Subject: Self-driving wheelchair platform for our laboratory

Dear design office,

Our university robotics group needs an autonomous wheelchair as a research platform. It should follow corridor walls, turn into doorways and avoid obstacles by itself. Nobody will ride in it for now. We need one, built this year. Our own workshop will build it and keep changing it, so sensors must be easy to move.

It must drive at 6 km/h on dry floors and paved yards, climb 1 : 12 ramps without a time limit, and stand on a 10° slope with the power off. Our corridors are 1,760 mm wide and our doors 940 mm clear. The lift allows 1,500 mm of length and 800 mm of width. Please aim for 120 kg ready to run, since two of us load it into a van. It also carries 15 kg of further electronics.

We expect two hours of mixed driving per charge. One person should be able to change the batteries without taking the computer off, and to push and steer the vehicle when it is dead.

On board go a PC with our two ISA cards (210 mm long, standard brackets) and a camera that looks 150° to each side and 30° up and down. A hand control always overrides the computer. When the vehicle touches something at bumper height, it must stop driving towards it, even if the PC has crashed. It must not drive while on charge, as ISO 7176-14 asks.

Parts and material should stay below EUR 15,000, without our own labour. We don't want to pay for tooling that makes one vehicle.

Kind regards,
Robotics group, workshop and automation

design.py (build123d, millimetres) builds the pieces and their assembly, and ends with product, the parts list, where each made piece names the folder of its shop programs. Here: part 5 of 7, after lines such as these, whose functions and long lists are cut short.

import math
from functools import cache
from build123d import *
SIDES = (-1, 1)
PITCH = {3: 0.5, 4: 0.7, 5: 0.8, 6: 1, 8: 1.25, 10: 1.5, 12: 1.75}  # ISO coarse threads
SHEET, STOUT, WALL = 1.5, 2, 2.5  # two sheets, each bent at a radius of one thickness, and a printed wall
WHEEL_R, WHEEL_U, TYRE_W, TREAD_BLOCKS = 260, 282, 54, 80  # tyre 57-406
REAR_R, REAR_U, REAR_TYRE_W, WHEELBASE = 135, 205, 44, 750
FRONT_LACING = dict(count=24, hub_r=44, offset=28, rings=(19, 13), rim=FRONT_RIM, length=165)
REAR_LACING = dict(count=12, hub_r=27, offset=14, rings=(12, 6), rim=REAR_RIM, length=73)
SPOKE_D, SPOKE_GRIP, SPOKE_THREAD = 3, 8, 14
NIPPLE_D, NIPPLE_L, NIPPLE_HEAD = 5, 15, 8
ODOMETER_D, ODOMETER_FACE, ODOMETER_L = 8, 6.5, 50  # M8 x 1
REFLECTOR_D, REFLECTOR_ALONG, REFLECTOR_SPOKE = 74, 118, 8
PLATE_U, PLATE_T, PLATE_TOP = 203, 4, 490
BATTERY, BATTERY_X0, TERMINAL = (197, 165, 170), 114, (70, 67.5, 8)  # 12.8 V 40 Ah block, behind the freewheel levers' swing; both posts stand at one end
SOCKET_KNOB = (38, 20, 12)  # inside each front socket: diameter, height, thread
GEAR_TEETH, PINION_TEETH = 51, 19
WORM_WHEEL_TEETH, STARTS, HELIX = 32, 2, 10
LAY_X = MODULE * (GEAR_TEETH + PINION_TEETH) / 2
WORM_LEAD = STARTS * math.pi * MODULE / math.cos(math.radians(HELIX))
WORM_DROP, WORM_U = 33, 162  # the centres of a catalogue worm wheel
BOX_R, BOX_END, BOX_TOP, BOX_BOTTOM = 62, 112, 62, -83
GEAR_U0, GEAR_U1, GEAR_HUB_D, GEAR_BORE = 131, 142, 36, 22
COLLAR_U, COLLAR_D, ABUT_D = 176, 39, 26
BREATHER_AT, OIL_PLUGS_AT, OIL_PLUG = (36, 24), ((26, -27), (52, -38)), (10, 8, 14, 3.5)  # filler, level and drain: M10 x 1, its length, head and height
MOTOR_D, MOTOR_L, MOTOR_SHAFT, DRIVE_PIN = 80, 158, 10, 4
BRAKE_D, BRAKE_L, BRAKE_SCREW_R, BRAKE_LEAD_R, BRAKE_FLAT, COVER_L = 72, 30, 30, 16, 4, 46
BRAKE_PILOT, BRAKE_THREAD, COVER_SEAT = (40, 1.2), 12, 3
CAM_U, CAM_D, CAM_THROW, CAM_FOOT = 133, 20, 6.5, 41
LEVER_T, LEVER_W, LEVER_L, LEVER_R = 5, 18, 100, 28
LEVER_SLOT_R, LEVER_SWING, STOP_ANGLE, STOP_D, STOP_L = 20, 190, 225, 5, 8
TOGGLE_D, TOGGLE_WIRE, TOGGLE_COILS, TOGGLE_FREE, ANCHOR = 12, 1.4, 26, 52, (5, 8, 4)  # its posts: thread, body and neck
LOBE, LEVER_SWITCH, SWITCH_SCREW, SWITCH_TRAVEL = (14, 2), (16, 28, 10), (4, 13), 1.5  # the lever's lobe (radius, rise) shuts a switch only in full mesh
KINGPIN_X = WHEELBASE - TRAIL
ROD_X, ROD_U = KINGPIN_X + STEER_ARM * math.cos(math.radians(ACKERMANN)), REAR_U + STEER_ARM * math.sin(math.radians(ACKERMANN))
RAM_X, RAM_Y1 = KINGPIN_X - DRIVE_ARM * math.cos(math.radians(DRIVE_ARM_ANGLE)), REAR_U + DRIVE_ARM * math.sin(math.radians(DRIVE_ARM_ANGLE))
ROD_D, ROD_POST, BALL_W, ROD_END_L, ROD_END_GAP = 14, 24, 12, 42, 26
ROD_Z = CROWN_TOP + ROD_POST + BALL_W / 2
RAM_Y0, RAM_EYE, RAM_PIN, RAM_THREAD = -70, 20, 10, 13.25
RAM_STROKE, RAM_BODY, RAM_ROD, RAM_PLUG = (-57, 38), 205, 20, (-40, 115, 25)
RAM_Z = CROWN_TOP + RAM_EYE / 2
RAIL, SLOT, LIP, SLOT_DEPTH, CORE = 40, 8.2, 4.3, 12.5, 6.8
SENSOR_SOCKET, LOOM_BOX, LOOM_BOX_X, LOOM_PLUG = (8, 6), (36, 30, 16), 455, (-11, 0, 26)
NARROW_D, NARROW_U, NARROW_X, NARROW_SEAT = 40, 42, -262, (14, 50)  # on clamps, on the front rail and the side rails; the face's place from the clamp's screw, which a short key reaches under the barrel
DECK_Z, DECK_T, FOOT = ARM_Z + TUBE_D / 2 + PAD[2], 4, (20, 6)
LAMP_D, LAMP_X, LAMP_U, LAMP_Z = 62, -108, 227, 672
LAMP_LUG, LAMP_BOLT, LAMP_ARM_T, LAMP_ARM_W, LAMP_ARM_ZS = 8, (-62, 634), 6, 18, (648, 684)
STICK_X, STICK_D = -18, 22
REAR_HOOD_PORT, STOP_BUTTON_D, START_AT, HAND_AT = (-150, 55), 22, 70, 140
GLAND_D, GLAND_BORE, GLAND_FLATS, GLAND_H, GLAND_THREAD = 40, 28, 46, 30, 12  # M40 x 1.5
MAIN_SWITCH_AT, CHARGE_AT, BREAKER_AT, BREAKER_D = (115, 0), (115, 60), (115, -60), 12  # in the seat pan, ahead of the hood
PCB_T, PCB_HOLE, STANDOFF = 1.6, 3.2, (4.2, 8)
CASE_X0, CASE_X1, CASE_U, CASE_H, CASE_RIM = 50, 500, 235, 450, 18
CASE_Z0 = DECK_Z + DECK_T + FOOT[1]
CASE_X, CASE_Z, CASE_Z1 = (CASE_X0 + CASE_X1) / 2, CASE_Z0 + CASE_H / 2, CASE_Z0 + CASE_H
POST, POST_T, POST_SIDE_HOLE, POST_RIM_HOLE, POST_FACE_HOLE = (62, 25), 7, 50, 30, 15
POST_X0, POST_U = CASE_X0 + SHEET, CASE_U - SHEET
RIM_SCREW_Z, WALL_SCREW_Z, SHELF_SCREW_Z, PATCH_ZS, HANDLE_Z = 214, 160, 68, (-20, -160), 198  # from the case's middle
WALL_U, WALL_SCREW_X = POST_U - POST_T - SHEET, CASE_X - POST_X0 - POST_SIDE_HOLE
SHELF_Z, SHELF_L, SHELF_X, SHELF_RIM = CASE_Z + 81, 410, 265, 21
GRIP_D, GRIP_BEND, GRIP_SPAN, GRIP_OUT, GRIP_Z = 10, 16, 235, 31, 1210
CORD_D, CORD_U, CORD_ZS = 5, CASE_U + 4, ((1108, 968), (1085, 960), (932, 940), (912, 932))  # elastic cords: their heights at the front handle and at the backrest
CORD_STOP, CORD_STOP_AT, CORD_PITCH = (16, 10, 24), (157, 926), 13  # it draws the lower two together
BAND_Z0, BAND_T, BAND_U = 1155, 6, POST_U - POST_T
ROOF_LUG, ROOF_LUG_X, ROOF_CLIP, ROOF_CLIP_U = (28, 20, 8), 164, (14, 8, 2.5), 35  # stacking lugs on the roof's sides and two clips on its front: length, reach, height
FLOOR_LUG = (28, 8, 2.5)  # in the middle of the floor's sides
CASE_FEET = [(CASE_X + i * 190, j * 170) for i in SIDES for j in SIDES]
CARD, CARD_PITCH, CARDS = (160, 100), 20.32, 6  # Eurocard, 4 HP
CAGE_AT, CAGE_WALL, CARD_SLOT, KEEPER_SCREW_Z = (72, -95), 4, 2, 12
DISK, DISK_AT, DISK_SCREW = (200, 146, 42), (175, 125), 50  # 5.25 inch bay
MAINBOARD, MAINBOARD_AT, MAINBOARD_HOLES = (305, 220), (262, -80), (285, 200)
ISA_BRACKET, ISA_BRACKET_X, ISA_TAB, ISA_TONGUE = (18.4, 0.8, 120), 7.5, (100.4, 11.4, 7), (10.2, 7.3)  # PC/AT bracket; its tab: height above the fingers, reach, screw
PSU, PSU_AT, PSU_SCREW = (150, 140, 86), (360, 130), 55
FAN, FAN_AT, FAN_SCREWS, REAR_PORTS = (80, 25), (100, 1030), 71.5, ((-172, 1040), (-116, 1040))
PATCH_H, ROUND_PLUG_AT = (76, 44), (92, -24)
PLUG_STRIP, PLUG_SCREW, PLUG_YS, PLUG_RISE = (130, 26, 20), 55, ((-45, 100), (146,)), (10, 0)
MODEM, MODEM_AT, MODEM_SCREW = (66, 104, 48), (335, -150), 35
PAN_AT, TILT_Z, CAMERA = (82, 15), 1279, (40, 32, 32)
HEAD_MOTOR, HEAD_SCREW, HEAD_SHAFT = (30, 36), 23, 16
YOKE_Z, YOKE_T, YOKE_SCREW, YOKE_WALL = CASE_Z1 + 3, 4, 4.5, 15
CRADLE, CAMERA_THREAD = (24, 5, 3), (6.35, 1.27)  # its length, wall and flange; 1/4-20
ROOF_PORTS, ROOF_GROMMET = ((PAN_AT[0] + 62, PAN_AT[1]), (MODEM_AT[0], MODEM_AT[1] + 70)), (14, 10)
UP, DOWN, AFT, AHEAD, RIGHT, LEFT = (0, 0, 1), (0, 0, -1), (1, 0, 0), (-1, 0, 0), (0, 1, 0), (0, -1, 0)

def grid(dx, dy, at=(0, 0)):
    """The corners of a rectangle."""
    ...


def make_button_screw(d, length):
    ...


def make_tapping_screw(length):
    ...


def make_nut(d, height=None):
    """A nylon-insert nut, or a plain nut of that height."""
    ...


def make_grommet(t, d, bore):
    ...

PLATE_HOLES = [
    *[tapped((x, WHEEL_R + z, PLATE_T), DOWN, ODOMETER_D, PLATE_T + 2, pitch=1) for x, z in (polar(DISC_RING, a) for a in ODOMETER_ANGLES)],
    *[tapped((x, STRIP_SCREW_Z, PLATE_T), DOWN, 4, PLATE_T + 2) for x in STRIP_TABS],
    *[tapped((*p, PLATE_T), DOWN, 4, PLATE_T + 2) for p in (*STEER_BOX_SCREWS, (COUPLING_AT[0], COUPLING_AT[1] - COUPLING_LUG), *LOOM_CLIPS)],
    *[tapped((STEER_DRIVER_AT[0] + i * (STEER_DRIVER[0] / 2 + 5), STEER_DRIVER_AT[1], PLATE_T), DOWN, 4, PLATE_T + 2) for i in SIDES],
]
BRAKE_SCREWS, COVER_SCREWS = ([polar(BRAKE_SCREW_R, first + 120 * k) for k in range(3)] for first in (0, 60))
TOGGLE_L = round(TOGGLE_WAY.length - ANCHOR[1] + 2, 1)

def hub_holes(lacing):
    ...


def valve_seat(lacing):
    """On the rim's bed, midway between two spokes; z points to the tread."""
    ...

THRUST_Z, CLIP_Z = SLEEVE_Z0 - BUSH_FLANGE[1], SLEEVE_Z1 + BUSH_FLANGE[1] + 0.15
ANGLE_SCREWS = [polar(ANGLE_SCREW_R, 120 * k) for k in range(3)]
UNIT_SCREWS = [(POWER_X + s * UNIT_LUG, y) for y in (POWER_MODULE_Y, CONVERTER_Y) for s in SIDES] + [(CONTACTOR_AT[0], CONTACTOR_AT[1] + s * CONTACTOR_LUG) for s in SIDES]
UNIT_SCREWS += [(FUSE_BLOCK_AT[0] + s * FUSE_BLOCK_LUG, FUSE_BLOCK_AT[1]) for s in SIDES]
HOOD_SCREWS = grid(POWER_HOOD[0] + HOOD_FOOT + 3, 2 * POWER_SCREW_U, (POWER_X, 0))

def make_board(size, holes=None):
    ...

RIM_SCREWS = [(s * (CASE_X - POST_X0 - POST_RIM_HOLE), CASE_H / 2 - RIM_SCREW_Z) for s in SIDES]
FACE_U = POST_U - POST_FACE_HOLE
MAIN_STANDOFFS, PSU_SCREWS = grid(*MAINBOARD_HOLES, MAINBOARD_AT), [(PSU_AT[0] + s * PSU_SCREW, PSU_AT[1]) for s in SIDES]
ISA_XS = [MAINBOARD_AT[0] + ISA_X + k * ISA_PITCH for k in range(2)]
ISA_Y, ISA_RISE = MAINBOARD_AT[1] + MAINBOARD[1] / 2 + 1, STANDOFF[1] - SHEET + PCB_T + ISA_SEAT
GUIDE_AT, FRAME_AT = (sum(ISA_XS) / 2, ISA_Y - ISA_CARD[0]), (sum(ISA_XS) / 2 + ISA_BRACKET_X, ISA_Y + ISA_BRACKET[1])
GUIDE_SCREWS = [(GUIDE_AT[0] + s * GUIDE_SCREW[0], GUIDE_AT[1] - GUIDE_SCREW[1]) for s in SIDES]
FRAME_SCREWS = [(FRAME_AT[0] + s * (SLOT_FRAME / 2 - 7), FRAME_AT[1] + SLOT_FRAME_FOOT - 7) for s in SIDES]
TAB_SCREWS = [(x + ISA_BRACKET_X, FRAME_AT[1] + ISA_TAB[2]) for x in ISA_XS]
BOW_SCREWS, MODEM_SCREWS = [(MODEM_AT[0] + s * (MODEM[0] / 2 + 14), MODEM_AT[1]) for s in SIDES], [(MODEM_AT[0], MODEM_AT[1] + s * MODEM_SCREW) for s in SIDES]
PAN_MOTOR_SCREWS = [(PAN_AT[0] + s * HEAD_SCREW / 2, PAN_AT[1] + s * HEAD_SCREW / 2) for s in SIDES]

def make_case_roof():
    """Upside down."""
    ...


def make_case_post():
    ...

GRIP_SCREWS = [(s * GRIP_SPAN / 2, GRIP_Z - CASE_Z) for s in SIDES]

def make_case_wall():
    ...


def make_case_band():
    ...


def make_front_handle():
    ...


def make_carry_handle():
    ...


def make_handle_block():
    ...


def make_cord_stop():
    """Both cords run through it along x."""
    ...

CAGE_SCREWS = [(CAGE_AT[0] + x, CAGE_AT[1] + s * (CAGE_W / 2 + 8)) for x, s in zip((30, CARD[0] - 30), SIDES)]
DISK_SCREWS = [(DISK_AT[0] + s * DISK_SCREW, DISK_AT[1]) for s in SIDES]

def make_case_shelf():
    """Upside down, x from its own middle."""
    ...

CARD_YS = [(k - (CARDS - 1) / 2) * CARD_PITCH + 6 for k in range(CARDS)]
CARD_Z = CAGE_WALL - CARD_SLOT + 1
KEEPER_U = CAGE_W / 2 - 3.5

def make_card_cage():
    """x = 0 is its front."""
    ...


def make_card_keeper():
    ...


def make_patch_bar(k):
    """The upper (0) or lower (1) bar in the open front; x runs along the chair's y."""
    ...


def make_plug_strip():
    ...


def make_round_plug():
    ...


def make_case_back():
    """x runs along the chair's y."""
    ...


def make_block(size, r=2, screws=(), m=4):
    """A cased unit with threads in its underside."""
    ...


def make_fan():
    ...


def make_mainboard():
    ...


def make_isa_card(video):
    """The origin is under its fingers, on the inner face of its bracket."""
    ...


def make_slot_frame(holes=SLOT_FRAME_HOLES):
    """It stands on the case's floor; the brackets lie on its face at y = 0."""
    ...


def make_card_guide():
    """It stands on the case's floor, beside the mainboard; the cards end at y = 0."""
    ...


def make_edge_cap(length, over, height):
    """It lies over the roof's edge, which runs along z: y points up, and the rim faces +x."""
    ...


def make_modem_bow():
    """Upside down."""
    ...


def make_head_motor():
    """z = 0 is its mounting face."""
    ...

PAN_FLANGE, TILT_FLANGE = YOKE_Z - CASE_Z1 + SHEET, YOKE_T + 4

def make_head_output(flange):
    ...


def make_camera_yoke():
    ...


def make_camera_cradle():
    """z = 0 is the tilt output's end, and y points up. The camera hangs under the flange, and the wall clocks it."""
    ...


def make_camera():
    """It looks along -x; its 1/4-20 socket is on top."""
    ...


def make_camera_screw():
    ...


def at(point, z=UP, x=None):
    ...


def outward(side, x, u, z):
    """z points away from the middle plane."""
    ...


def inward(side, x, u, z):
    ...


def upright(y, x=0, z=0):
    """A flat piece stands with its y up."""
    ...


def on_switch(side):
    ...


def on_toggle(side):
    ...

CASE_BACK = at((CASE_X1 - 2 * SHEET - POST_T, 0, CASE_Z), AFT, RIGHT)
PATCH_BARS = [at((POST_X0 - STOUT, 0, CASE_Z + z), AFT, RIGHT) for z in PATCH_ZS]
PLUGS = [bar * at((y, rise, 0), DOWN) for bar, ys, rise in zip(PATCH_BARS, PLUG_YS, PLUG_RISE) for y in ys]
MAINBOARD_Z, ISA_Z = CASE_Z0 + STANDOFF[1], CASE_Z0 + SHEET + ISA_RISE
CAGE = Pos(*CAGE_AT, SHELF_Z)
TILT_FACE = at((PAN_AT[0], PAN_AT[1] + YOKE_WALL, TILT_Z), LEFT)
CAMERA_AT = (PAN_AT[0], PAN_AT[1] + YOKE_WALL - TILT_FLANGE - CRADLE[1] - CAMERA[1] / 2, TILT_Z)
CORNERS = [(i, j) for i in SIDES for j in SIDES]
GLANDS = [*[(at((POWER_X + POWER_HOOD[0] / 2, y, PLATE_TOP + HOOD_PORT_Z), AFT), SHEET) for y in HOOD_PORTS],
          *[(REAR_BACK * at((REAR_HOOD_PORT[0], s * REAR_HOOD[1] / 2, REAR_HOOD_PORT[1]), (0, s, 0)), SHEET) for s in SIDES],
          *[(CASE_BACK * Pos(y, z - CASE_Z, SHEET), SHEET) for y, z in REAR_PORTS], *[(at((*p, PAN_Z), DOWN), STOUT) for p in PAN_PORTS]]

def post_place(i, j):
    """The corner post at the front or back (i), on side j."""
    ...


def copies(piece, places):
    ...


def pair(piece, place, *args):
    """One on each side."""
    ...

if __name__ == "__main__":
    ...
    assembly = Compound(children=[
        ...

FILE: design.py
        *copies(make_button_screw(6, 20), [Pos(*p, CASE_Z0 + SHEET) for p in CASE_FEET]),  # Foot bolt
        *copies(make_nut(6), [at((*p, DECK_Z), DOWN) for p in CASE_FEET]),  # Foot nut
        Pos(*MAINBOARD_AT, MAINBOARD_Z) * make_mainboard(),  # Mainboard-1
        Pos(ISA_XS[0], ISA_Y, ISA_Z) * make_isa_card(video=True),  # Frame grabber-1
        Pos(ISA_XS[1], ISA_Y, ISA_Z) * make_isa_card(video=False),  # Counter card-1
        at((*GUIDE_AT, CASE_Z0 + SHEET), UP, AHEAD) * make_card_guide(),  # Card guide-1
        *copies(make_tapping_screw(9.5), [Pos(*p, CASE_Z0 + SHEET + 3) for p in GUIDE_SCREWS]),  # Guide screw
        Pos(*FRAME_AT, CASE_Z0 + SHEET) * make_slot_frame(),  # Slot frame-1
        *copies(make_tapping_screw(6.5), [Pos(*p, CASE_Z0 + SHEET + STOUT) for p in FRAME_SCREWS]),  # Slot frame screw
        *copies(make_tapping_screw(6.5), [Pos(*p, ISA_Z + ISA_TAB[0] + ISA_BRACKET[1]) for p in TAB_SCREWS]),  # Card screw
        Pos(*PSU_AT, CASE_Z0 + SHEET) * make_block(PSU, screws=[(s * PSU_SCREW, 0) for s in SIDES]),  # Computer supply-1
        *copies(make_case_post(), [post_place(i, j) for i, j in CORNERS]),  # Case post
        *copies(make_case_wall(), [upright(s * (WALL_U + SHEET / 2), CASE_X, CASE_Z) for s in SIDES]),  # Case wall
        *copies(make_case_band(), [upright(s * (BAND_U + BAND_T / 2), CASE_X, CASE_Z) for s in SIDES]),  # Case band
        *copies(make_carry_handle(), [outward(s, CASE_X, BAND_U + BAND_T, GRIP_Z) for s in SIDES]),  # Carry handle
        *copies(make_handle_block(), [outward(s, CASE_X + x, BAND_U + BAND_T, GRIP_Z) for s in SIDES for x, _ in GRIP_SCREWS]),  # Handle block
        *copies(make_button_screw(4, 16), [inward(s, CASE_X + x, WALL_U, GRIP_Z) for s in SIDES for x, _ in GRIP_SCREWS]),  # Carry screw
        *copies(make_button_screw(4, 8), [inward(j, CASE_X + i * WALL_SCREW_X, WALL_U, CASE_Z + k * WALL_SCREW_Z) for j, i in CORNERS for k in SIDES]),  # Wall screw
        at((SHELF_X, 0, SHELF_Z), DOWN) * make_case_shelf(),  # Case shelf-1
        *copies(make_button_screw(4, 10), [inward(j, CASE_X + i * WALL_SCREW_X, WALL_U - SHEET, CASE_Z + SHELF_SCREW_Z) for j, i in CORNERS]),  # Shelf screw
        at((CASE_X, 0, CASE_Z1), DOWN) * make_case_roof(),  # Case roof-1
        *copies(make_grommet(SHEET, *ROOF_GROMMET), [Pos(*p, CASE_Z1 - SHEET) for p in ROOF_PORTS]),  # Roof grommet
        *copies(make_edge_cap(*ROOF_LUG), [at((CASE_X + i * ROOF_LUG_X - s * ROOF_LUG[0] / 2, s * CASE_U, CASE_Z1), (s, 0, 0), (0, s, 0)) for s in SIDES for i in (-1, 0, 1)]),  # Roof lug
        *copies(make_edge_cap(*FLOOR_LUG), [at((CASE_X + s * FLOOR_LUG[0] / 2, s * CASE_U, CASE_Z0), (-s, 0, 0), (0, s, 0)) for s in SIDES]),  # Floor lug
        *copies(make_edge_cap(*ROOF_CLIP), [at((CASE_X0, s * ROOF_CLIP_U - ROOF_CLIP[0] / 2, CASE_Z1), RIGHT, AHEAD) for s in SIDES]),  # Roof clip
        *copies(make_button_screw(4, 8), [outward(s, CASE_X + x, CASE_U, CASE_Z + k * RIM_SCREW_Z) for k, s in CORNERS for x, _ in RIM_SCREWS]),  # Rim screw
        *copies(make_front_handle(), [at((POST_X0, s * FACE_U, CASE_Z), AHEAD, UP) for s in SIDES]),  # Front handle
        *copies(make_button_screw(5, 16), [at((POST_X0 + POST_T, s * FACE_U, CASE_Z + k * HANDLE_Z), AFT) for s, k in CORNERS]),  # Handle screw
        *pair(make_cord_stop(), lambda s: Pos(CORD_STOP_AT[0], s * CORD_U, CORD_STOP_AT[1])),  # Cord stop
        PATCH_BARS[0] * make_patch_bar(0),  # Upper patch bar-1
        PATCH_BARS[1] * make_patch_bar(1),  # Lower patch bar-1
        *copies(make_button_screw(4, 8), [bar * at((s * FACE_U, 0, 0), DOWN) for bar in PATCH_BARS for s in SIDES]),  # Patch screw
        *copies(make_plug_strip(), PLUGS),  # Plug strip
        *copies(make_button_screw(3, 8), [p * at((s * PLUG_SCREW, 0, -STOUT), DOWN) for p in PLUGS for s in SIDES]),  # Plug screw
        PATCH_BARS[0] * at((*ROUND_PLUG_AT, 0), DOWN) * make_round_plug(),  # Round plug-1
        CAGE * make_card_cage(),  # Card cage-1
        *copies(make_board(CARD), [CAGE * upright(y + PCB_T / 2, CARD[0] / 2 + 0.1, CARD_Z + CARD[1] / 2) for y in CARD_YS]),  # Sonar card
        CAGE * at((0, 0, KEEPER_SCREW_Z), AHEAD) * make_card_keeper(),  # Card keeper-1
        *copies(make_tapping_screw(9.5), [*[CAGE * at((-STOUT, s * KEEPER_U, KEEPER_SCREW_Z), AHEAD) for s in SIDES], *[Pos(*p, SHELF_Z + 3) for p in CAGE_SCREWS]]),  # Cage screw
        Pos(*DISK_AT, SHELF_Z) * make_block(DISK, screws=[(s * DISK_SCREW, 0) for s in SIDES]),  # Disk drive-1
        *copies(make_button_screw(4, 8), [*[at((*p, CASE_Z0), DOWN) for p in PSU_SCREWS], *[at((*p, SHELF_Z - SHEET), DOWN) for p in DISK_SCREWS]]),  # Computer screw
        CASE_BACK * make_case_back(),  # Case back-1
        *copies(make_button_screw(4, 8), [CASE_BACK * at((*p, 0), DOWN) for p in grid(2 * FACE_U, 2 * PATCH_ZS[1])]),  # Back screw
        CASE_BACK * at((FAN_AT[0], FAN_AT[1] - CASE_Z, 0), DOWN, RIGHT) * make_fan(),  # Fan-1
        *copies(make_button_screw(4, 8), [CASE_BACK * Pos(FAN_AT[0] + s * FAN_SCREWS / 2, FAN_AT[1] - CASE_Z + s * FAN_SCREWS / 2, SHEET) for s in SIDES]),  # Fan screw
        Pos(*MODEM_AT, CASE_Z1) * make_block(MODEM, screws=[(0, s * MODEM_SCREW) for s in SIDES]),  # Radio modem-1
        *copies(make_button_screw(4, 8), [at((*p, CASE_Z1 - SHEET), DOWN) for p in MODEM_SCREWS]),  # Modem screw
        at((*MODEM_AT, CASE_Z1 + MODEM[2] + 2 * STOUT), DOWN) * make_modem_bow(),  # Modem bow-1
        *copies(make_tapping_screw(9.5), [Pos(*p, CASE_Z1 + STOUT) for p in BOW_SCREWS]),  # Bow screw

        Pos(*PAN_AT, CASE_Z1 - SHEET) * make_head_motor(),  # Pan motor-1
        Pos(*PAN_AT, CASE_Z1 - SHEET) * make_head_output(PAN_FLANGE),  # Pan output-1
        *copies(make_button_screw(3, 6), [Pos(*p, CASE_Z1) for p in PAN_MOTOR_SCREWS]),  # Pan motor screw
        Pos(*PAN_AT, YOKE_Z) * make_camera_yoke(),  # Camera yoke-1
        *copies(make_button_screw(3, 10), [*[Pos(PAN_AT[0] + s * YOKE_SCREW, PAN_AT[1], YOKE_Z + YOKE_T) for s in SIDES], *[TILT_FACE * Pos(s * HEAD_SCREW / 2, s * HEAD_SCREW / 2, YOKE_T) for s in SIDES]]),  # Yoke screw
        TILT_FACE * make_head_motor(),  # Tilt motor-1
        TILT_FACE * make_head_output(TILT_FLANGE),  # Tilt output-1
        TILT_FACE * Pos(0, 0, TILT_FLANGE) * make_camera_cradle(),  # Camera cradle-1
        *copies(make_button_screw(3, 8), [TILT_FACE * Pos(s * YOKE_SCREW, 0, TILT_FLANGE + CRADLE[1] - 2) for s in SIDES]),  # Cradle screw
        Pos(*CAMERA_AT) * make_camera(),  # Camera-1
        Pos(*CAMERA_AT) * Pos(0, 0, CAMERA[2] / 2 + CRADLE[2]) * make_camera_screw(),  # Camera screw-1
    ])

    def made(material, finish, *names, **more):
        return {name: {"folder": name.lower().replace(" ", "_"), "material": material, "finish": finish, **more} for name in names}

    def standard(size, *names):
        return {name: {"bought": size} for name in names}

    def unit(what, material, finish, grams, *threads):
        return {"bought": what, "material": material, "finish": finish, "grams": grams, **({"threads": list(threads)} if threads else {})}

    def thread(male, d, start, way, length, pitch=None):
        return {"male": male, "d": d, "pitch": pitch or PITCH[d], "from": list(start), "to": list(Vector(start) + Vector(way) * length)}

    def hub_threads(lacing):
        return [thread(False, SPOKE_D, h["at"], h["along"], h["tap_depth"]) for h in hub_holes(lacing)]

    def spoke_threads(lacing):
        return [thread(True, SPOKE_D, (0, 0, 0), UP, SPOKE_GRIP + 2), thread(True, SPOKE_D, (0, 0, lacing["length"]), DOWN, SPOKE_THREAD)]

    def n(piece, first=1, last=None):
        """The names of a run of copies."""
        return [f"{piece}-{k}" for k in range(first, (last or first) + 1)]

    def on(side, piece, each=1):
        """The copies on one side; the left ones come first."""
        return n(piece, 1 + each * (side > 0), each * (1 + (side > 0)))

    def one(side, piece):
        return on(side, piece)[0]

    def hand(side, word=""):
        return ("left " if side < 0 else "right ") + word

    def handed(side, piece):
        return f"{hand(side).capitalize()}{piece}-1"

    STEEL, ALLOY, BENDING, EXTRUDED, GEAR_STEEL, STAINLESS = "mild steel S235", "aluminium 6061-T6", "aluminium 5052-H32", "aluminium 6063-T6", "alloy steel 42CrMo4", "stainless steel 304"
    DARK, BLACK, CASE_GREY, POST_GREY, TURQUOISE, BLUE = "#3d3937 paint", "#1d1d1f paint", "#d5dade paint", "#9fa8aa paint", "#35c4c8", "#2f3fc0"
    MOTOR, BRAKE = "brush motor 24 V 250 W 2650 rpm with shaft seal and keyed socket", "spring-applied disc brake 24 V 6.7 W 1.2 Nm"
    WORM_BEARING = "double-row angular contact ball bearing 3004, 20 x 42 x 16"
    BATTERY_CONNECTOR = "keyed battery plug and socket, 2 poles 120 A, touch-proof"
    MICROSWITCH = "sealed plunger switch 24 V 2 A, normally open, with socket"
    RAM = "linear actuator 24 V 3 A 1000 N, 100 mm stroke, self-locking, with keyed socket, and end switches set to 95 mm"
    PAN, TILT = (f"{axis} actuator, geared stepper 12 V 0.4 A 1 Nm with driver and home switch" for axis in ("pan", "tilt"))
    HEAD_THREADS = [thread(False, 3, (s * HEAD_SCREW / 2, s * HEAD_SCREW / 2, 0), DOWN, 7) for s in SIDES]

    pieces = {
        **made(STEEL, DARK, "Side plate", threads=[thread(False, ODOMETER_D, h["at"], DOWN, PLATE_T, 1) for h in PLATE_HOLES[:2]]),
        **made(STEEL, DARK, "Bearer", "Cross tube", "Rear beam", "Axle tie", "Gusset", "Stirrup", "Kingpin sleeve", "Socket", "Battery tray", "Seat pan"),
        **made(STEEL, "chrome", "Legrest hanger", "Armrest tube", "Armrest stay", "Lamp arm", "Joystick arm", "Fork crown", "Fork leg"),
        **made(GEAR_STEEL, "chrome", "Kingpin"),
        **made(STEEL, BLACK, "Backrest tube"),
        **made(STEEL, "zinc steel", "Release lever", "Odometer disc", "Track rod", "Sensor strip"),
        **made(ALLOY, "aluminium", "Left gear housing", "Right gear housing", "Packer", "Rod spacer", "Tray guide"),

        **made(ALLOY, "#b8673f paint", "Left gear lid", "Right gear lid"),
        **made(ALLOY, "aluminium", "Drive hub", threads=hub_threads(FRONT_LACING)),
        **made(ALLOY, "aluminium", "Rear hub", threads=hub_threads(REAR_LACING)),
        **made(STAINLESS, "stainless steel", "Drive spoke", threads=spoke_threads(FRONT_LACING)),
        **made(STAINLESS, "stainless steel", "Rear spoke", threads=spoke_threads(REAR_LACING)),
        **made(GEAR_STEEL, "steel", "Output shaft", "Output gear", "Pinion shaft", "Worm", "Release cam"),
        **made(STAINLESS, "stainless steel", "Seal sleeve", "Hub spacer", "Axle spacer", "Pin boss"),
        **made("phosphor bronze", "bronze", "Kingpin bush"),
        **made("spring steel", "steel", "Mesh spring", "Lever spring"),
        **made(EXTRUDED, "polished aluminium", "Drive rim", "Rear rim"),
        **made(EXTRUDED, "aluminium", "Side rail", "Front rail", "Cross rail", "Rail post", "Outrigger", "Battery strap"),
        **made(EXTRUDED, POST_GREY, "Case post"),
        **made(ALLOY, "aluminium", "Front handle", "Carry handle"),
        **made(BENDING, CASE_GREY, "Case floor", "Case roof", "Case wall", "Case band", "Case back"),
        **made(BENDING, "aluminium", "Case shelf", "Card keeper", "Slot frame", "Rear plate", "Sonar clamp"),
        **made(BENDING, "#4a4a2c paint", "Upper patch bar", "Lower patch bar"),
        **made(BENDING, BLACK, "Left nose shield", "Right nose shield", "Power hood", "Deck"),
        **made(BENDING, "#33444e paint", "Side panel"),
        **made(BENDING, "#5d6668 paint", "Panel band"),
        **made(BENDING, "#8c8f92 paint", "Rear hood"),
        **made(BENDING, f"{TURQUOISE} paint", "Modem bow"),
        **made("PA12", "black plastic", "Brake cover", "Camera yoke", "Camera cradle", "Card cage", "Card guide", "Roof clip"),
        **made("PA12", "#9fa8aa plastic", "Roof lug", "Floor lug"),
        **made("PA12", "#d5dade plastic", "Handle block"),
        **made("PA12", f"{BLUE} plastic", "Shield foot", "Shield cap"),
        **made("PA12", "#5a6060 plastic", "Steering cover"),
        **made("PA12", "#a9a7a6 plastic", "Joystick tray", "Joystick hood"),
        **made("PVC", "#a9a7a6 plastic", "Armrest pad"),
        **made("rubber EPDM", "black rubber", "Front bumper", "Bumper cap"),
        **made("rubber EPDM", "#5a2c2c rubber", "Joystick gasket"),
        **made("plywood", "#46302a paint", "Backrest board"),
        **made("FR4", "green", "Stop board", "Input board", "Sonar card"),

        **standard("BEARING 6204", "Wheel bearing outer", "Wheel bearing inner"),
        **standard("BEARING 6004", "Lid bearing outer", "Lid bearing inner"),
        **standard("BEARING 6000", "Pinion bearing outer", "Pinion bearing inner"),
        **standard("BEARING 6901", "Cam bearing outer", "Cam bearing inner"),
        **standard("BEARING 6201", "Rear bearing outer", "Rear bearing inner"),
        **standard("ISO2338 5x16", "Lid dowel"), **standard("DIN6799 12", "Kingpin clip"),
        **standard("ISO4762 M4x30", "Steering cover screw"), **standard("ISO4762 M4x40", "Brake screw"), **standard("ISO4762 M5x25", "Lid screw"),
        **standard("ISO4762 M6x20", "Motor screw"), **standard("ISO4762 M8x20", "Gearbox screw"), **standard("ISO4017 M12x90", "Rear axle"), **standard("ISO4026 M4x5", "Angle set screw"),
        **standard("ISO7380 M3x6", "Board screw", "Pan motor screw"), **standard("ISO7380 M3x8", "Angle sensor screw", "Plug screw", "Cradle screw"), **standard("ISO7380 M3x10", "Yoke screw", "Brake cover screw"),
        **standard("ISO7380 M3x16", "Switch screw"),
        **standard("ISO7380 M4x8", "Wall screw", "Rim screw", "Patch screw", "Back screw"), **standard("ISO7380 M4x10", "Shelf screw"),
        **standard("ISO7380 M4x8", "Strip screw", "Pan screw", "Driver screw", "Unit screw", "Hood screw", "Computer screw", "Fan screw", "Modem screw", "Battery socket screw", "Coupling screw", "Loom clip screw"),
        **standard("ISO7380 M4x12", "Clamp screw"), **standard("ISO7380 M4x16", "Carry screw"), **standard("ISO7380 M4x25", "Sensor screw"),
        **standard("ISO7380 M5x8", "Panel screw"), **standard("ISO7380 M5x10", "Disc screw", "Band screw", "Lever screw"), **standard("ISO7380 M5x12", "Lamp screw"),
        **standard("ISO7380 M5x16", "Handle screw"), **standard("ISO7380 M5x40", "Backrest bolt", "Rear box bolt"),
        **standard("ISO7380 M6x8", "Tray screw", "Tray stop"), **standard("ISO7380 M6x10", "Strap screw"), **standard("ISO7380 M6x16", "Tray guide screw"),
        **standard("ISO7380 M6x12", "Terminal screw"), **standard("ISO7380 M6x20", "Foot bolt"), **standard("ISO7380 M6x30", "Hanger screw"),
        **standard("ISO7380 M6x35", "Socket bolt"), **standard("ISO7380 M6x60", "Deck bolt"),
        **standard("ISO7380 M8x16", "Outrigger screw", "Bracket screw"), **standard("ISO7380 M8x20", "Plate bolt"), **standard("ISO7380 M8x25", "Shield bolt"), **standard("ISO7380 M8x45", "Sunk bolt"),
        **standard("ISO7380 M8x55", "Rod bolt"), **standard("ISO7380 M8x60", "Rail bolt"),
        **standard("TAPPING 3.5x6.5", "Slot frame screw", "Card screw", "Lead clip screw"),
        **standard("TAPPING 3.5x9.5", "Cage screw", "Bow screw", "Guide screw"), **standard("TAPPING 3.5x13", "Joystick screw"), **standard("TAPPING 3.5x19", "Shield screw", "Keel screw"),
        **standard("ISO10511 M4", "Fuse nut"), **standard("ISO7040 M5", "Backrest nut", "Rear box nut"), **standard("ISO7040 M6", "Hanger nut", "Socket nut", "Deck nut", "Foot nut"),
        **standard("ISO7040 M8", "Rod nut", "Plate nut", "Actuator nut"), **standard("ISO7040 M12", "Hub nut", "Rear axle nut"),
        **standard("ISO4035 M5", "Rear plate nut"), **standard("ISO4035 M8", "Toe nut"), **standard("ISO4035 M8x1", "Odometer nut"), **standard("ISO4035 M12x1", "Breaker nut"),
        **standard("CLINCH M4", "Clinch nut"), **standard("CLINCH M6", "Strap nut"), **standard("STUD M4x10", "Fuse stud"),
        **standard("ISO7089 M8", "Shield washer", "Actuator washer"), **standard("STANDOFF M3x8", "Standoff"),

        "Worm bearing outer": unit(WORM_BEARING, "steel", "steel", 60),
        "Worm bearing inner": unit(WORM_BEARING, "steel", "steel", 30),
        "Worm wheel": unit("throated worm wheel, module 1.5, 32 teeth, for two starts at 33 centres, bore 14 with keyway", "phosphor bronze", "bronze", 210),
        "Breather": unit("filler plug with breather valve M10 x 1", "brass", "brass", 14, thread(True, OIL_PLUG[0], (0, 0, 0), DOWN, OIL_PLUG[1], 1)),
        "Oil plug": unit("screw plug DIN 908 M10 x 1 with sealing ring", "steel", "zinc steel", 8, thread(True, OIL_PLUG[0], (0, 0, 0), DOWN, OIL_PLUG[1], 1)),
        "Cam bush": unit("wrapped bush ISO 3547 20x22x10, steel with PTFE lining", "steel", "zinc steel", 5),
        "Guide washer": unit("thick washer DIN 7349 6.4x17x3", "steel", "zinc steel", 4.5),
        "Lever washer": unit("washer DIN 9021 5.3x15x1.2", "steel", "zinc steel", 1.5),
        **{name: unit(f"spring anchor M5, {height} high", "stainless steel", "stainless steel", grams, thread(True, ANCHOR[0], (0, 0, 0), DOWN, LEVER_T)) for name, height, grams in (("Lever post", 12.5, 5), ("Spring post", 20, 7))},
        "Lever switch": unit(MICROSWITCH, "PBT-GF30", "black plastic", 7),
        "Switch plunger": unit(MICROSWITCH, "acetal (POM)", "red plastic", 0.2),
        "Shaft key": unit("parallel key DIN 6885 A 6x6x40", "steel C45", "steel", 11),
        "Worm wheel key": unit("parallel key DIN 6885 A 5x5x16", "steel C45", "steel", 3),
        "Hub washer": unit("thick washer DIN 7349 13x30x6", "steel", "zinc steel", 27),
        "Worm clip": unit("retaining ring DIN 471 20x1.2", "spring steel", "blackened steel", 2),
        "Shaft seal": unit("shaft seal DIN 3760 25x40x7", "rubber NBR", "black rubber", 8),
        "Lever stop": unit("shoulder screw 5x8 M4", "steel", "blackened steel", 3, thread(True, 4, (0, 0, 0), DOWN, 8)),
        "Actuator pin": unit("shoulder screw ISO 7379 10x40 M8", "steel", "blackened steel", 39, thread(True, 8, (0, 0, 0), DOWN, RAM_THREAD)),
        "Steering pin": unit("hardened pull pin 10 x 40 with knob head and cross hole", "steel", "zinc steel", 40),
        "Spring cotter": unit("spring cotter clip DIN 11024 4", "spring steel", "zinc steel", 13) | {"flexible": True},
        "Lever knob": unit("knob 24 with M5 stud", "PA6", f"{BLUE} plastic", 12, thread(True, 5, (0, 0, 0), DOWN, 6)),
        "Panel knob": unit("knob 32 with M5 stud", "PA6", "black plastic", 14, thread(True, 5, (0, 0, 0), DOWN, 10)),
        "Socket knob": unit("knob 38 with self-locking M6 insert", "PA6", "#a9a7a6 plastic", 16, thread(False, 6, (0, 0, 0), UP, SOCKET_KNOB[2])),
        "Motor case": unit(MOTOR, "steel", BLACK, 2200, *[thread(False, 4, (*p, MOTOR_L), DOWN, BRAKE_THREAD) for p in BRAKE_SCREWS]),
        "Armature": unit(MOTOR, "steel", "copper", 1400),
        "Brake": unit(BRAKE, "steel", "brass", 520, *[thread(False, 3, (*p, BRAKE_L), DOWN, 8) for p in COVER_SCREWS]),
        "Brake disc": unit(BRAKE, "steel", "steel", 60),
        "Odometer switch": unit("inductive switch M8 12 V 10 mA, 3 mm range, with keyed socket", "brass", "nickel", 14, thread(True, ODOMETER_D, (0, 0, -3), DOWN, ODOMETER_L + SENSOR_SOCKET[1] - 3, 1)),
        "Drive tyre": unit("tyre 57-406 with tube", "rubber NR", "#8d989a rubber", 1000),
        "Rear tyre": unit("tyre 44-194 with tube", "rubber NR", "#8d989a rubber", 400),
        **{f"{wheel} nipple": unit("spoke nipple M3 x 15", "brass", "nickel", 2, thread(False, 3, (0, 0, -NIPPLE_L), UP, NIPPLE_L)) for wheel in ("Drive", "Rear")},
        **{f"{wheel} valve": unit("Schrader valve of the inner tube, with cap", "brass", "nickel", 8) for wheel in ("Drive", "Rear")},
        "Spoke reflector": unit("clip-on spoke reflector 74", "acrylic", f"{TURQUOISE} plastic", 22),
        "Rod end": unit("rod end ISO 12240-4 M8", "steel", "zinc steel", 28, thread(True, 8, (ROD_END_L, 0, 0), AHEAD, 25)),
        "Rod ball": unit("rod end ISO 12240-4 M8", "steel", "chrome", 9),
        "Actuator case": unit(RAM, "aluminium", "aluminium", 950),
        "Actuator rod": unit(RAM, "stainless steel", "stainless steel", 200),
        "Angle sensor": unit("servo potentiometer 5 k, 5 V", "ABS", "#b9b2a6 plastic", 110, *[thread(False, 3, (*p, 0), UP, 8) for p in ANGLE_SCREWS]),
        "Angle sensor shaft": unit("servo potentiometer 5 k, 5 V", "stainless steel", "stainless steel", 10),
        "Steering driver": unit("servo amplifier 24 V 6 A", "aluminium", "aluminium", 120),
        "Loom coupling": unit("keyed round plug and socket, 5 poles, in a mounting clip", "PA6", "#b4b9bb plastic", 35),
        "Loom clip": unit("P-clip for 5 mm cable", "PA6", "black plastic", 1),
        "Lead clip": unit("P-clip for 3 mm cable", "PA6", "white plastic", 1),
        "Battery socket": unit(BATTERY_CONNECTOR, "PC", "#b4b0ae plastic", 90),
        "Battery plug": unit(BATTERY_CONNECTOR, "PC", "#b4b0ae plastic", 70),
        "Battery": unit("lithium iron phosphate battery 12.8 V 40 Ah with cell management, 40 A and 80 A for 10 s, for two in series", "ABS", "#8a8d90 plastic", 5500, *[thread(False, 6, (TERMINAL[0], s * TERMINAL[1], BATTERY[2] + TERMINAL[2]), DOWN, 14) for s in SIDES]),
        "Battery pad": unit("self-adhesive foam strip 28 x 6", "foam", "black rubber", 4),
        "Main fuse": unit("MIDI fuse 80 A 32 V in a covered holder", "PA6", "black plastic", 55),
        "Terminal boot": unit("insulating boot for a battery post of 16", "rubber EPDM", "black rubber", 3),
        "Power module": unit("wheelchair power module 24 V 2 x 40 A with brake, lamp and steering outputs, a separate brake feed, and inputs for charger, forward and reverse inhibit, joystick only and creep speed", "aluminium", "black paint", 1100),
        "Converter": unit("isolated converter 24 V to 24 V 5 A and 12 V 3 A, fused inputs", "aluminium", "aluminium", 750),
        "Contactor": unit("contactor 24 V 100 A with auxiliary make contact 5 A, coil 0.3 A", "bakelite", "black plastic", 300),
        "Main switch": unit("battery isolator switch 24 V 100 A, M22 bush", "PA6", "red plastic", 140, thread(True, STICK_D, (0, 0, 0), UP, 15, 1)),
        "Charge socket": unit("XLR charging socket 24 V 16 A, M22 bush", "zinc", "nickel", 25, thread(True, STICK_D, (0, 0, 0), DOWN, 14, 1)),
        "Charge breaker": unit("push-button circuit breaker 15 A 32 V, M12 bush", "PA6", "black plastic", 20, thread(True, BREAKER_D, (0, 0, 0), UP, 11, 1)),
        "Fuse block": unit("blade fuse block 32 V with minus bar, fuses 10 A and 7.5 A", "PA6", "black plastic", 35),
        "Plate grommet": unit("grommet 22 x 18 for 4 mm sheet", "rubber EPDM", "black rubber", 2),
        "Cover grommet": unit("grommet 14 x 10 for a 2.5 mm wall", "rubber EPDM", "black rubber", 1),
        "Roof grommet": unit("grommet 14 x 10 for 1.5 mm sheet", "rubber EPDM", "black rubber", 1),
        "Joystick grommet": unit("grommet 10 x 7 for a 5 mm wall", "rubber EPDM", "black rubber", 1),
        "Hanger plug": unit("ribbed plug for tube 18 x 2", "LDPE", "black plastic", 2),
        "Tube plug": unit("ribbed plug for tube 22 x 2", "LDPE", "black plastic", 3),
        "Cable gland": unit("split cable gland M40 x 1.5 with slit inserts, for leads that have their plugs on", "PA6", "#8c8f92 plastic", 40, thread(True, GLAND_D, (0, 0, 0), DOWN, GLAND_THREAD, 1.5)),
        "Gland nut": unit("split lock nut M40 x 1.5", "PA6", "#8c8f92 plastic", 5, thread(False, GLAND_D, (0, 0, 0), UP, 6, 1.5)),
        **{f"{use} nut": unit("slot nut 8 M8", "steel", "zinc steel", 10, thread(False, 8, (0, 0, 1 - LIP), DOWN, 7)) for use in ("Packer", "Outrigger", "Bracket", "Shield")},
        **{f"{use} nut": unit("slot nut 8 M4", "steel", "zinc steel", 11, thread(False, 4, (0, 0, 1 - LIP), DOWN, 7)) for use in ("Sensor", "Clamp")},
        "Angle bracket": unit("cast angle bracket 40 x 40 for slot 8", "aluminium", "aluminium", 40),
        **{name: unit("end cap for profile 40 x 40", "PA6", "#a4abad plastic", 6) for name in ("Outrigger cap", "Rail cap")},
        "Tape switch": unit("tape switch 16 x 4, 12 V, with 8k2 end resistor and plug", "PVC", "grey plastic", 25),
        "Ribbon switch": unit("ribbon switch with T foot for slot 8, 12 V, with a two-pole plug at each end", "rubber EPDM", "#a4abad rubber", 45),
        "Tail ribbon": unit("ribbon switch 12 high with T foot for slot 8, 12 V, with 8k2 end resistor and plug", "rubber EPDM", "#a4abad rubber", 62),
        "Corner ribbon": unit("ribbon switch, active corner with T foot for slot 8, 12 V, with 8k2 end resistor and plug", "rubber EPDM", "#a4abad rubber", 13),
        "Loom box": unit("potted junction box with a keyed 16-pole socket", "PA6", "#b4b9bb plastic", 28),
        "Wide sonar": unit("ultrasonic sensor 80 degrees 12 V 30 mA, with keyed socket", "aluminium", "aluminium", 35),
        "Infrared switch": unit("infrared proximity switch 150 mm, 5 V 20 mA, with keyed socket", "ABS", "#b4b9bb plastic", 15),
        "Narrow sonar": unit("ultrasonic sensor 7 degrees 12 V 50 mA, M40 barrel with keyed socket", "ABS", "black plastic", 30, thread(True, NARROW_D, (0, 0, 0), DOWN, 20, 1.5)),
        "Sonar nut": unit("lock nut M40 x 1.5", "PA6", "black plastic", 5, thread(False, NARROW_D, (0, 0, 0), UP, 6, 1.5)),
        "Side marker": unit("self-adhesive reflector 12 x 56", "acrylic", "white plastic", 2),
        "Push grip": unit("handle grip for 22 mm tube", "TPE", "#8d9498 rubber", 25),
        "Headlamp": unit("headlamp 24 V 5 W", "steel", "chrome", 140, thread(False, 5, (LAMP_BOLT[0] - LAMP_X, -LAMP_LUG / 2, LAMP_BOLT[1] - LAMP_Z), RIGHT, LAMP_LUG)),
        "Joystick": unit("two-axis Hall joystick 5 V, M22 bush", "PA6", "black plastic", 40, thread(True, STICK_D, (0, 0, 0), DOWN, 14, 1)),
        "Stop button": unit("emergency stop button 22 mm, 2 NC, 24 V 6 A", "PA6", "red plastic", 60, thread(True, STOP_BUTTON_D, (0, 0, 0), DOWN, 14, 1)),
        "Hand switch": unit("selector switch 22 mm, 2 positions, 2 NO, 24 V 2 A", "PA6", "black plastic", 40, thread(True, STOP_BUTTON_D, (0, 0, 0), DOWN, 14, 1)),
        "Start button": unit("push button 22 mm, 1 NO, 24 V 2 A", "PA6", "green plastic", 35, thread(True, STOP_BUTTON_D, (0, 0, 0), DOWN, 14, 1)),
        "Round plug": unit("round connector M22 with plug", "PA6", "white plastic", 25, thread(True, STICK_D, (0, 0, 0), DOWN, 14, 1)),
        "Panel nut": unit("lock nut M22 x 1", "PA6", "black plastic", 2, thread(False, STICK_D, (0, 0, 0), UP, 5, 1)),
        "Cord stop": unit("cord stop for two elastic cords of 5", "PA6", "black plastic", 3),
        "Case foot": unit("rubber foot 20 x 6 with hole", "rubber NR", "black rubber", 3),
        "Mainboard": unit("PC mainboard with ISA slots and 100 MHz processor, 5 V 6 A", "FR4", "green", 750),
        "Frame grabber": unit("ISA frame grabber card 5 V 1 A", "FR4", "green", 160),
        "Counter card": unit("ISA card with counters, analogue outputs and digital I/O, 5 V 0.5 A", "FR4", "green", 140),
        "Computer supply": unit("PC supply 24 V in, 100 W", "steel", "zinc steel", 1300, *[thread(False, 4, (s * PSU_SCREW, 0, 0), UP, 9) for s in SIDES]),
        "Disk drive": unit("disk drive in a 5.25 inch carrier, 12 V 0.6 A", "steel", "#3c3a28 paint", 900, *[thread(False, 4, (s * DISK_SCREW, 0, 0), UP, 9) for s in SIDES]),
        "Fan": unit("fan 80 x 25, 12 V 2 W", "PBT-GF30", "black plastic", 80, *[thread(False, 4, (s * FAN_SCREWS / 2, s * FAN_SCREWS / 2, 0), UP, 9) for s in SIDES]),
        "Plug strip": unit("terminal strip with plugs, 12 poles 8 A", "PA6", f"{TURQUOISE} plastic", 60, *[thread(False, 3, (s * PLUG_SCREW, 0, 0), UP, 8) for s in SIDES]),
        "Radio modem": unit("radio modem 12 V 0.2 A", "ABS", "black plastic", 220, *[thread(False, 4, (0, s * MODEM_SCREW, 0), UP, 9) for s in SIDES]),
        "Pan motor": unit(PAN, "steel", BLACK, 130, *HEAD_THREADS),
        "Pan output": unit(PAN, "steel", "steel", 20, *[thread(False, 3, (s * YOKE_SCREW, 0, PAN_FLANGE), DOWN, 7) for s in SIDES]),
        "Tilt motor": unit(TILT, "steel", BLACK, 130, *HEAD_THREADS),
        "Tilt output": unit(TILT, "steel", "steel", 20, *[thread(False, 3, (s * YOKE_SCREW, 0, TILT_FLANGE), DOWN, 7) for s in SIDES]),
        "Camera": unit("CCD camera 12 V 0.15 A with lens", "aluminium", BLACK, 80, thread(False, CAMERA_THREAD[0], (0, 0, CAMERA[2] / 2), DOWN, 6, CAMERA_THREAD[1])),
        "Camera screw": unit("camera screw 1/4-20 x 8", "stainless steel", "blackened steel", 4, thread(True, CAMERA_THREAD[0], (0, 0, 0), DOWN, 8, CAMERA_THREAD[1])),
    }

    bodies, joints, couples, loops, joins, stops, followers, springs, drives = {"frame": []}, [], [], [], [], [], [], [], []

    def joint(name, kind, parent, point, axis, parts, **more):
        bodies[name] = parts
        joints.append({"name": name, "type": kind, "on": parent, "moves": name, "at": list(point), "axis": list(axis), **more})

    def join(how, first, *others):
        joins.extend([first, other, how] for other in others)

    for s in SIDES:
        wheel, gear, lay, rotor, lever, fork = (hand(s, w) for w in ("wheel", "gear", "layshaft", "rotor", "release", "fork"))
        plate, housing, shaft, pinion = one(s, "Side plate"), handed(s, "gear housing"), one(s, "Output shaft"), one(s, "Pinion shaft")
        joint(wheel, "hinge", "frame", (0, s * WHEEL_U, WHEEL_R), LEFT, [
            *[one(s, p) for p in ("Output shaft", "Wheel bearing inner", "Lid bearing inner", "Mesh spring", "Seal sleeve", "Drive hub", "Drive rim", "Drive tyre", "Drive valve", "Odometer disc", "Spoke reflector", "Hub washer", "Hub nut")],
            *on(s, "Shaft key", 2), *on(s, "Drive spoke", 24), *on(s, "Drive nipple", 24), *on(s, "Disc screw", 4)])
        joint(gear, "slide", wheel, (0, s * GEAR_U0, WHEEL_R), (0, s, 0), on(s, "Output gear"), range=[0, 2 * CAM_THROW])
        joint(lay, "hinge", "frame", (LAY_X, s * WORM_U, WHEEL_R), LEFT, [pinion, one(s, "Worm wheel"), one(s, "Worm wheel key"), *on(s, "Pinion bearing inner", 2)])
        joint(rotor, "hinge", "frame", (BOX_END, s * WORM_U, WHEEL_R - WORM_DROP), AFT, [one(s, p) for p in ("Worm", "Worm bearing inner", "Worm clip", "Armature", "Brake disc")])
        # Its spring holds the lever on either stop, and snaps it back into mesh from wherever the teeth still touch
        joint(lever, "hinge", "frame", (0, s * CAM_U, WHEEL_R + BOX_TOP), (0, 0, s), [
            *[one(s, p) for p in ("Release cam", "Cam bearing inner", "Release lever", "Lever washer", "Lever screw", "Lever knob", "Lever post")]], range=[0, LEVER_SWING])
        joint(hand(s, "switch"), "slide", "frame", on_switch(s).position, (0, -s, 0), on(s, "Switch plunger"), range=[0, SWITCH_TRAVEL])
        joint(fork, "hinge", "frame", (KINGPIN_X, s * REAR_U, THRUST_Z), UP, [
            *[one(s, p) for p in ("Kingpin", "Kingpin clip", "Fork crown", "Hub spacer", "Rear axle", "Rear axle nut", "Rod ball", "Rod spacer", "Rod bolt", "Rod nut")],
            *on(s, "Fork leg", 2), *on(s, "Rear bearing inner", 2), *on(s, "Axle spacer", 2), *(["Angle sensor shaft-1", "Angle set screw-1"] if s < 0 else ["Pin boss-2", "Steering pin-1", "Spring cotter-1"])])
        joint(hand(s, "rear wheel"), "hinge", fork, (WHEELBASE, s * REAR_U, REAR_R), LEFT, [
            *[one(s, p) for p in ("Rear hub", "Rear rim", "Rear tyre", "Rear valve")], *on(s, "Rear spoke", 12), *on(s, "Rear nipple", 12), *on(s, "Rear bearing outer", 2)])
        # The spur pair is coupled only while the lever leaves it in mesh
        couples += [{"follows": lay, "drive": wheel, "ratio": -GEAR_TEETH / PINION_TEETH, "between": [pinion, one(s, "Output gear")]},
                    {"follows": rotor, "drive": lay, "ratio": -WORM_WHEEL_TEETH / STARTS, "between": [one(s, "Worm"), one(s, "Worm wheel")]}]
        followers += [{"joint": gear, "between": [one(s, "Output gear"), one(s, "Release cam")], "toward": -1},
                      {"joint": hand(s, "switch"), "between": [one(s, "Switch plunger"), one(s, "Release lever")], "toward": 1}]
        springs += [{"copy": one(s, "Mesh spring"), "from": [gear, [0, s * GEAR_U1, WHEEL_R]], "to": [wheel, [0, s * COLLAR_U, WHEEL_R]]},
                    {"copy": one(s, "Lever spring"), "from": [lever, list(on_toggle(s).position)], "to": ["frame", list((on_toggle(s) * Pos(0, 0, TOGGLE_L)).position)]}]
        stops += [{"joint": lever, "at": end, "between": [one(s, "Release lever"), one(s, "Lever stop")]} for end in (0, LEVER_SWING)]
        drives.append({"joint": wheel, "by": [one(s, "Motor case"), one(s, "Armature")], "rated": 26, "peak": 60, "speed": 370, "brake": True})

        # MIG fillets on the chassis, TIG on forks and armrests. Screws without a lock nut are set with thread-locker, and the gearbox's lid and motor with liquid gasket
        join("weld", plate, *n("Bearer", 1, 2), *n("Cross tube", 1, 2), "Rear beam-1", "Axle tie-1", one(s, "Kingpin sleeve"), *on(s, "Socket", 3))
        for gusset in on(s, "Gusset", 2):
            join("weld", gusset, "Rear beam-1", plate, one(s, "Kingpin sleeve"))
        join("weld", one(s, "Fork crown"), one(s, "Kingpin"), *on(s, "Fork leg", 2))
        join("weld", one(s, "Armrest tube"), *on(s, "Armrest stay", 2), "Lamp arm-1" if s < 0 else "Joystick arm-1")
        join("press", housing, one(s, "Shaft seal"), one(s, "Cam bush"), *on(s, "Lid dowel", 2))
        join("press", shaft, one(s, "Wheel bearing inner"), one(s, "Lid bearing inner"))
        join("press", pinion, one(s, "Worm wheel"), *on(s, "Pinion bearing inner", 2))
        join("press", one(s, "Worm"), one(s, "Worm bearing inner"))
        join("press", one(s, "Release cam"), one(s, "Cam bearing inner"))
        join("press", one(s, "Kingpin sleeve"), *on(s, "Kingpin bush", 2))
        join("press", one(s, "Rear hub"), *on(s, "Rear bearing outer", 2))
        join("press", one(s, "Backrest tube"), one(s, "Push grip"), on(s, "Tube plug", 3)[2])
        join("press", one(s, "Armrest tube"), *on(s, "Tube plug", 3)[:2])
        join("press", one(s, "Legrest hanger"), *on(s, "Hanger plug", 2))
        join("snap", one(s, "Worm"), one(s, "Worm clip"))
        join("snap", one(s, "Kingpin"), one(s, "Kingpin clip"))
        join("snap", one(s, "Spoke reflector"), on(s, "Drive spoke", 24)[REFLECTOR_SPOKE - 1])
        join("glue", handed(s, "nose shield"), one(s, "Shield cap"), one(s, "Side marker"))
        join("glue", one(s, "Side rail"), *on(s, "Ribbon switch", 4), one(s, "Corner ribbon"))
        join("press", one(s, "Outrigger"), one(s, "Outrigger cap"))
        join("press", one(s, "Side rail"), one(s, "Rail cap"))
        join("glue", one(s, "Front bumper"), "Front rail-1", one(s, "Tape switch"), one(s, "Bumper cap"))
        join("glue", one(s, "Case band"), *on(s, "Handle block", 2))
        join("press", one(s, "Battery"), *on(s, "Terminal boot", 2))
    join("glue", "Battery strap-1", *n("Battery pad", 1, 2))
    join("press", "Battery tray-1", "Strap nut-1", *n("Fuse stud", 1, 2))
    join("weld", "Stirrup-1", "Rear beam-1", "Pin boss-1")
    join("weld", "Fork crown-2", "Pin boss-2")
    join("snap", "Pin boss-2", "Spring cotter-1")
    join("glue", "Case roof-1", *n("Roof lug", 1, 6), *n("Roof clip", 1, 2))
    join("glue", "Case floor-1", *n("Floor lug", 1, 2))
    join("glue", "Cross rail-2", *n("Tail ribbon", 1, 2))
    for k, sheet in enumerate(("Seat pan-1", "Rear plate-1", "Case floor-1")):
        join("press", sheet, *n("Standoff", 4 * k + 1, 4 * k + 4))
    join("press", "Seat pan-1", *n("Clinch nut", 1, len(UNIT_SCREWS + HOOD_SCREWS)))
    join("press", "Mainboard-1", "Frame grabber-1", "Counter card-1")  # the slots' contact springs grip the cards

    joint("actuator", "hinge", "frame", (RAM_X, RAM_Y0, RAM_Z), UP, ["Actuator case-1"])
    joint("steering", "slide", "actuator", (RAM_X, RAM_Y1, RAM_Z), RIGHT, ["Actuator rod-1"], range=list(RAM_STROKE))
    joint("track rod", "hinge", "right fork", (ROD_X, ROD_U, ROD_Z), UP, ["Track rod-1", *n("Rod end", 1, 2), *n("Toe nut", 1, 2)])
    loops += [{"between": ["steering", "right fork"], "at": [RAM_X, RAM_Y1, RAM_Z], "axis": UP}, {"between": ["track rod", "left fork"], "at": [ROD_X, -ROD_U, ROD_Z], "axis": UP}]
    joint("pan", "hinge", "frame", (*PAN_AT, YOKE_Z), UP, ["Pan output-1", "Camera yoke-1", *n("Yoke screw", 1, 4), "Tilt motor-1"], range=[-150, 150])
    joint("tilt", "hinge", "pan", CAMERA_AT, RIGHT, ["Tilt output-1", "Camera cradle-1", *n("Cradle screw", 1, 2), "Camera-1", "Camera screw-1"], range=[-30, 30])
    drives += [{"joint": "steering", "by": ["Actuator case-1", "Actuator rod-1"], "rated": 750, "peak": 1000, "speed": 35},
               {"joint": "pan", "by": ["Pan motor-1", "Pan output-1"], "rated": 1, "peak": 1, "speed": 60},
               {"joint": "tilt", "by": ["Tilt motor-1", "Tilt output-1"], "rated": 1, "peak": 1, "speed": 60}]

    def put(names, way=None, travel=40, **more):
        step = {"put": [names] if isinstance(names, str) else list(names), **more}
        return step | ({"from": [round(v, 4) for v in way], "travel": travel} if way else {})

    def group(name, *stages):
        return {"group": name, "steps": list(stages)}

    def axis_of(place):
        return Plane(place).z_dir

    def screwed(piece, places, first=1, travel=40):
        """Copies that each come along their own axis."""
        return [put(name, axis_of(p), travel) for name, p in zip(n(piece, first, first + len(places) - 1), places)]

    def glands(*numbers):
        return [put(n(piece, k), axis_of(GLANDS[k - 1][0]) * way, 25) for k in numbers for piece, way in (("Cable gland", 1), ("Gland nut", -1))]

    def laced(side, wheel, spokes, lacing, place):
        count = lacing["count"]
        places = [p for _, p in spokes[count * (side > 0):][:count]]
        first, out = 1 + count * (side > 0), (0, side, 0)
        return [put(one(side, f"{wheel} hub")), *screwed(f"{wheel} spoke", places, first, 15), put(one(side, f"{wheel} rim"), out, 60),
                *screwed(f"{wheel} nipple", places, first, 30), put(one(side, f"{wheel} valve"), axis_of(place(side) * valve_seat(lacing).location), 50), put(one(side, f"{wheel} tyre"), out, 70)]

    def gearbox(s):
        out, inner = (0, s, 0), (0, -s, 0)
        rings = lambda bearing, k=0, each=1: [on(s, f"{bearing} bearing {ring}", each)[k] for ring in ("outer", "inner")]
        return [
            # Each bearing is pressed onto its shaft by its inner ring, on the bench; the two shafts then slide into the housing together, in mesh
            group(hand(s, "layshaft"), put(one(s, "Pinion shaft")), put(one(s, "Worm wheel key"), AFT, 10), put(one(s, "Worm wheel"), out), put(rings("Pinion", 0, 2), out), put(rings("Pinion", 1, 2), inner)),
            group(hand(s, "output"), put(one(s, "Output shaft")), put(rings("Wheel"), out, 140), put(on(s, "Shaft key", 2)[0], AFT, 10), put(one(s, "Mesh spring"), inner, 90), put(one(s, "Output gear"), inner, 70), put(rings("Lid"), inner)),
            group(hand(s, "gear train"), put("@" + hand(s, "output")), put("@" + hand(s, "layshaft"), AFT)),
            group(hand(s, "worm"), put(one(s, "Worm")), put(rings("Worm"), AHEAD, 70), put(one(s, "Worm clip"), AHEAD, 60)),
            group(hand(s, "cam"), put(one(s, "Release cam")), put(rings("Cam"), UP), put(one(s, "Release lever"), UP),
                  put(one(s, "Lever washer"), UP), put([one(s, p) for p in ("Lever screw", "Lever knob", "Lever post")], UP)),
            group(hand(s, "gearbox"), put(handed(s, "gear housing")), put(one(s, "Cam bush"), UP), put(on(s, "Lid dowel", 2), inner), put("@" + hand(s, "gear train"), inner, 200),
                  put(handed(s, "gear lid"), inner), put(on(s, "Lid screw", 6), inner), put("@" + hand(s, "cam"), UP, 50), put([one(s, "Lever stop"), one(s, "Spring post")], UP),
                  put([one(s, "Lever switch"), one(s, "Switch plunger")], path=[[0, s * 3, 0], [0, 0, 30]]), put(on(s, "Switch screw", 2), UP), put(one(s, "Lever spring"), UP),
                  put("@" + hand(s, "worm"), AFT, 80, lead=WORM_LEAD, at=[LAY_X, s * WORM_U, WHEEL_R - WORM_DROP]),
                  put(one(s, "Shaft seal"), out, 120), put(one(s, "Seal sleeve"), out, 120), put(on(s, "Shaft key", 2)[1], AFT, 10)),
            put("@" + hand(s, "gearbox"), path=[[0, -s * 112, 0], [0, 0, 10], [-300, 0, 0]]), put(on(s, "Gearbox screw", 4), out),
            put([one(s, "Motor case"), one(s, "Armature")], path=[[20, 0, 0], [0, 0, 400]]), put(on(s, "Motor screw", 4), AFT, 25),
            put([one(s, "Brake"), one(s, "Brake disc")], AFT, 20), put(on(s, "Brake screw", 3), AFT, 50), put(one(s, "Brake cover"), AFT, 50), put(on(s, "Brake cover screw", 3), AFT, 25),
            put(on(s, "Oil plug", 2), inner, 15), put(one(s, "Breather"), inner, 15),  # filled to the level plug with polyglycol gear oil, ISO VG 460
            put(on(s, "Odometer switch", 2), out, 70), put(on(s, "Odometer nut", 2), out),
        ]

    def hanger(s):
        return [group(hand(s, "hanger"), put(one(s, "Legrest hanger")), *[put(plug, way) for plug, way in zip(on(s, "Hanger plug", 2), (AFT, DOWN))]),
                put("@" + hand(s, "hanger"), (0, -s, 0)), put(on(s, "Hanger screw", 2), (0, s, 0)), put(on(s, "Hanger nut", 2), (0, -s, 0))]
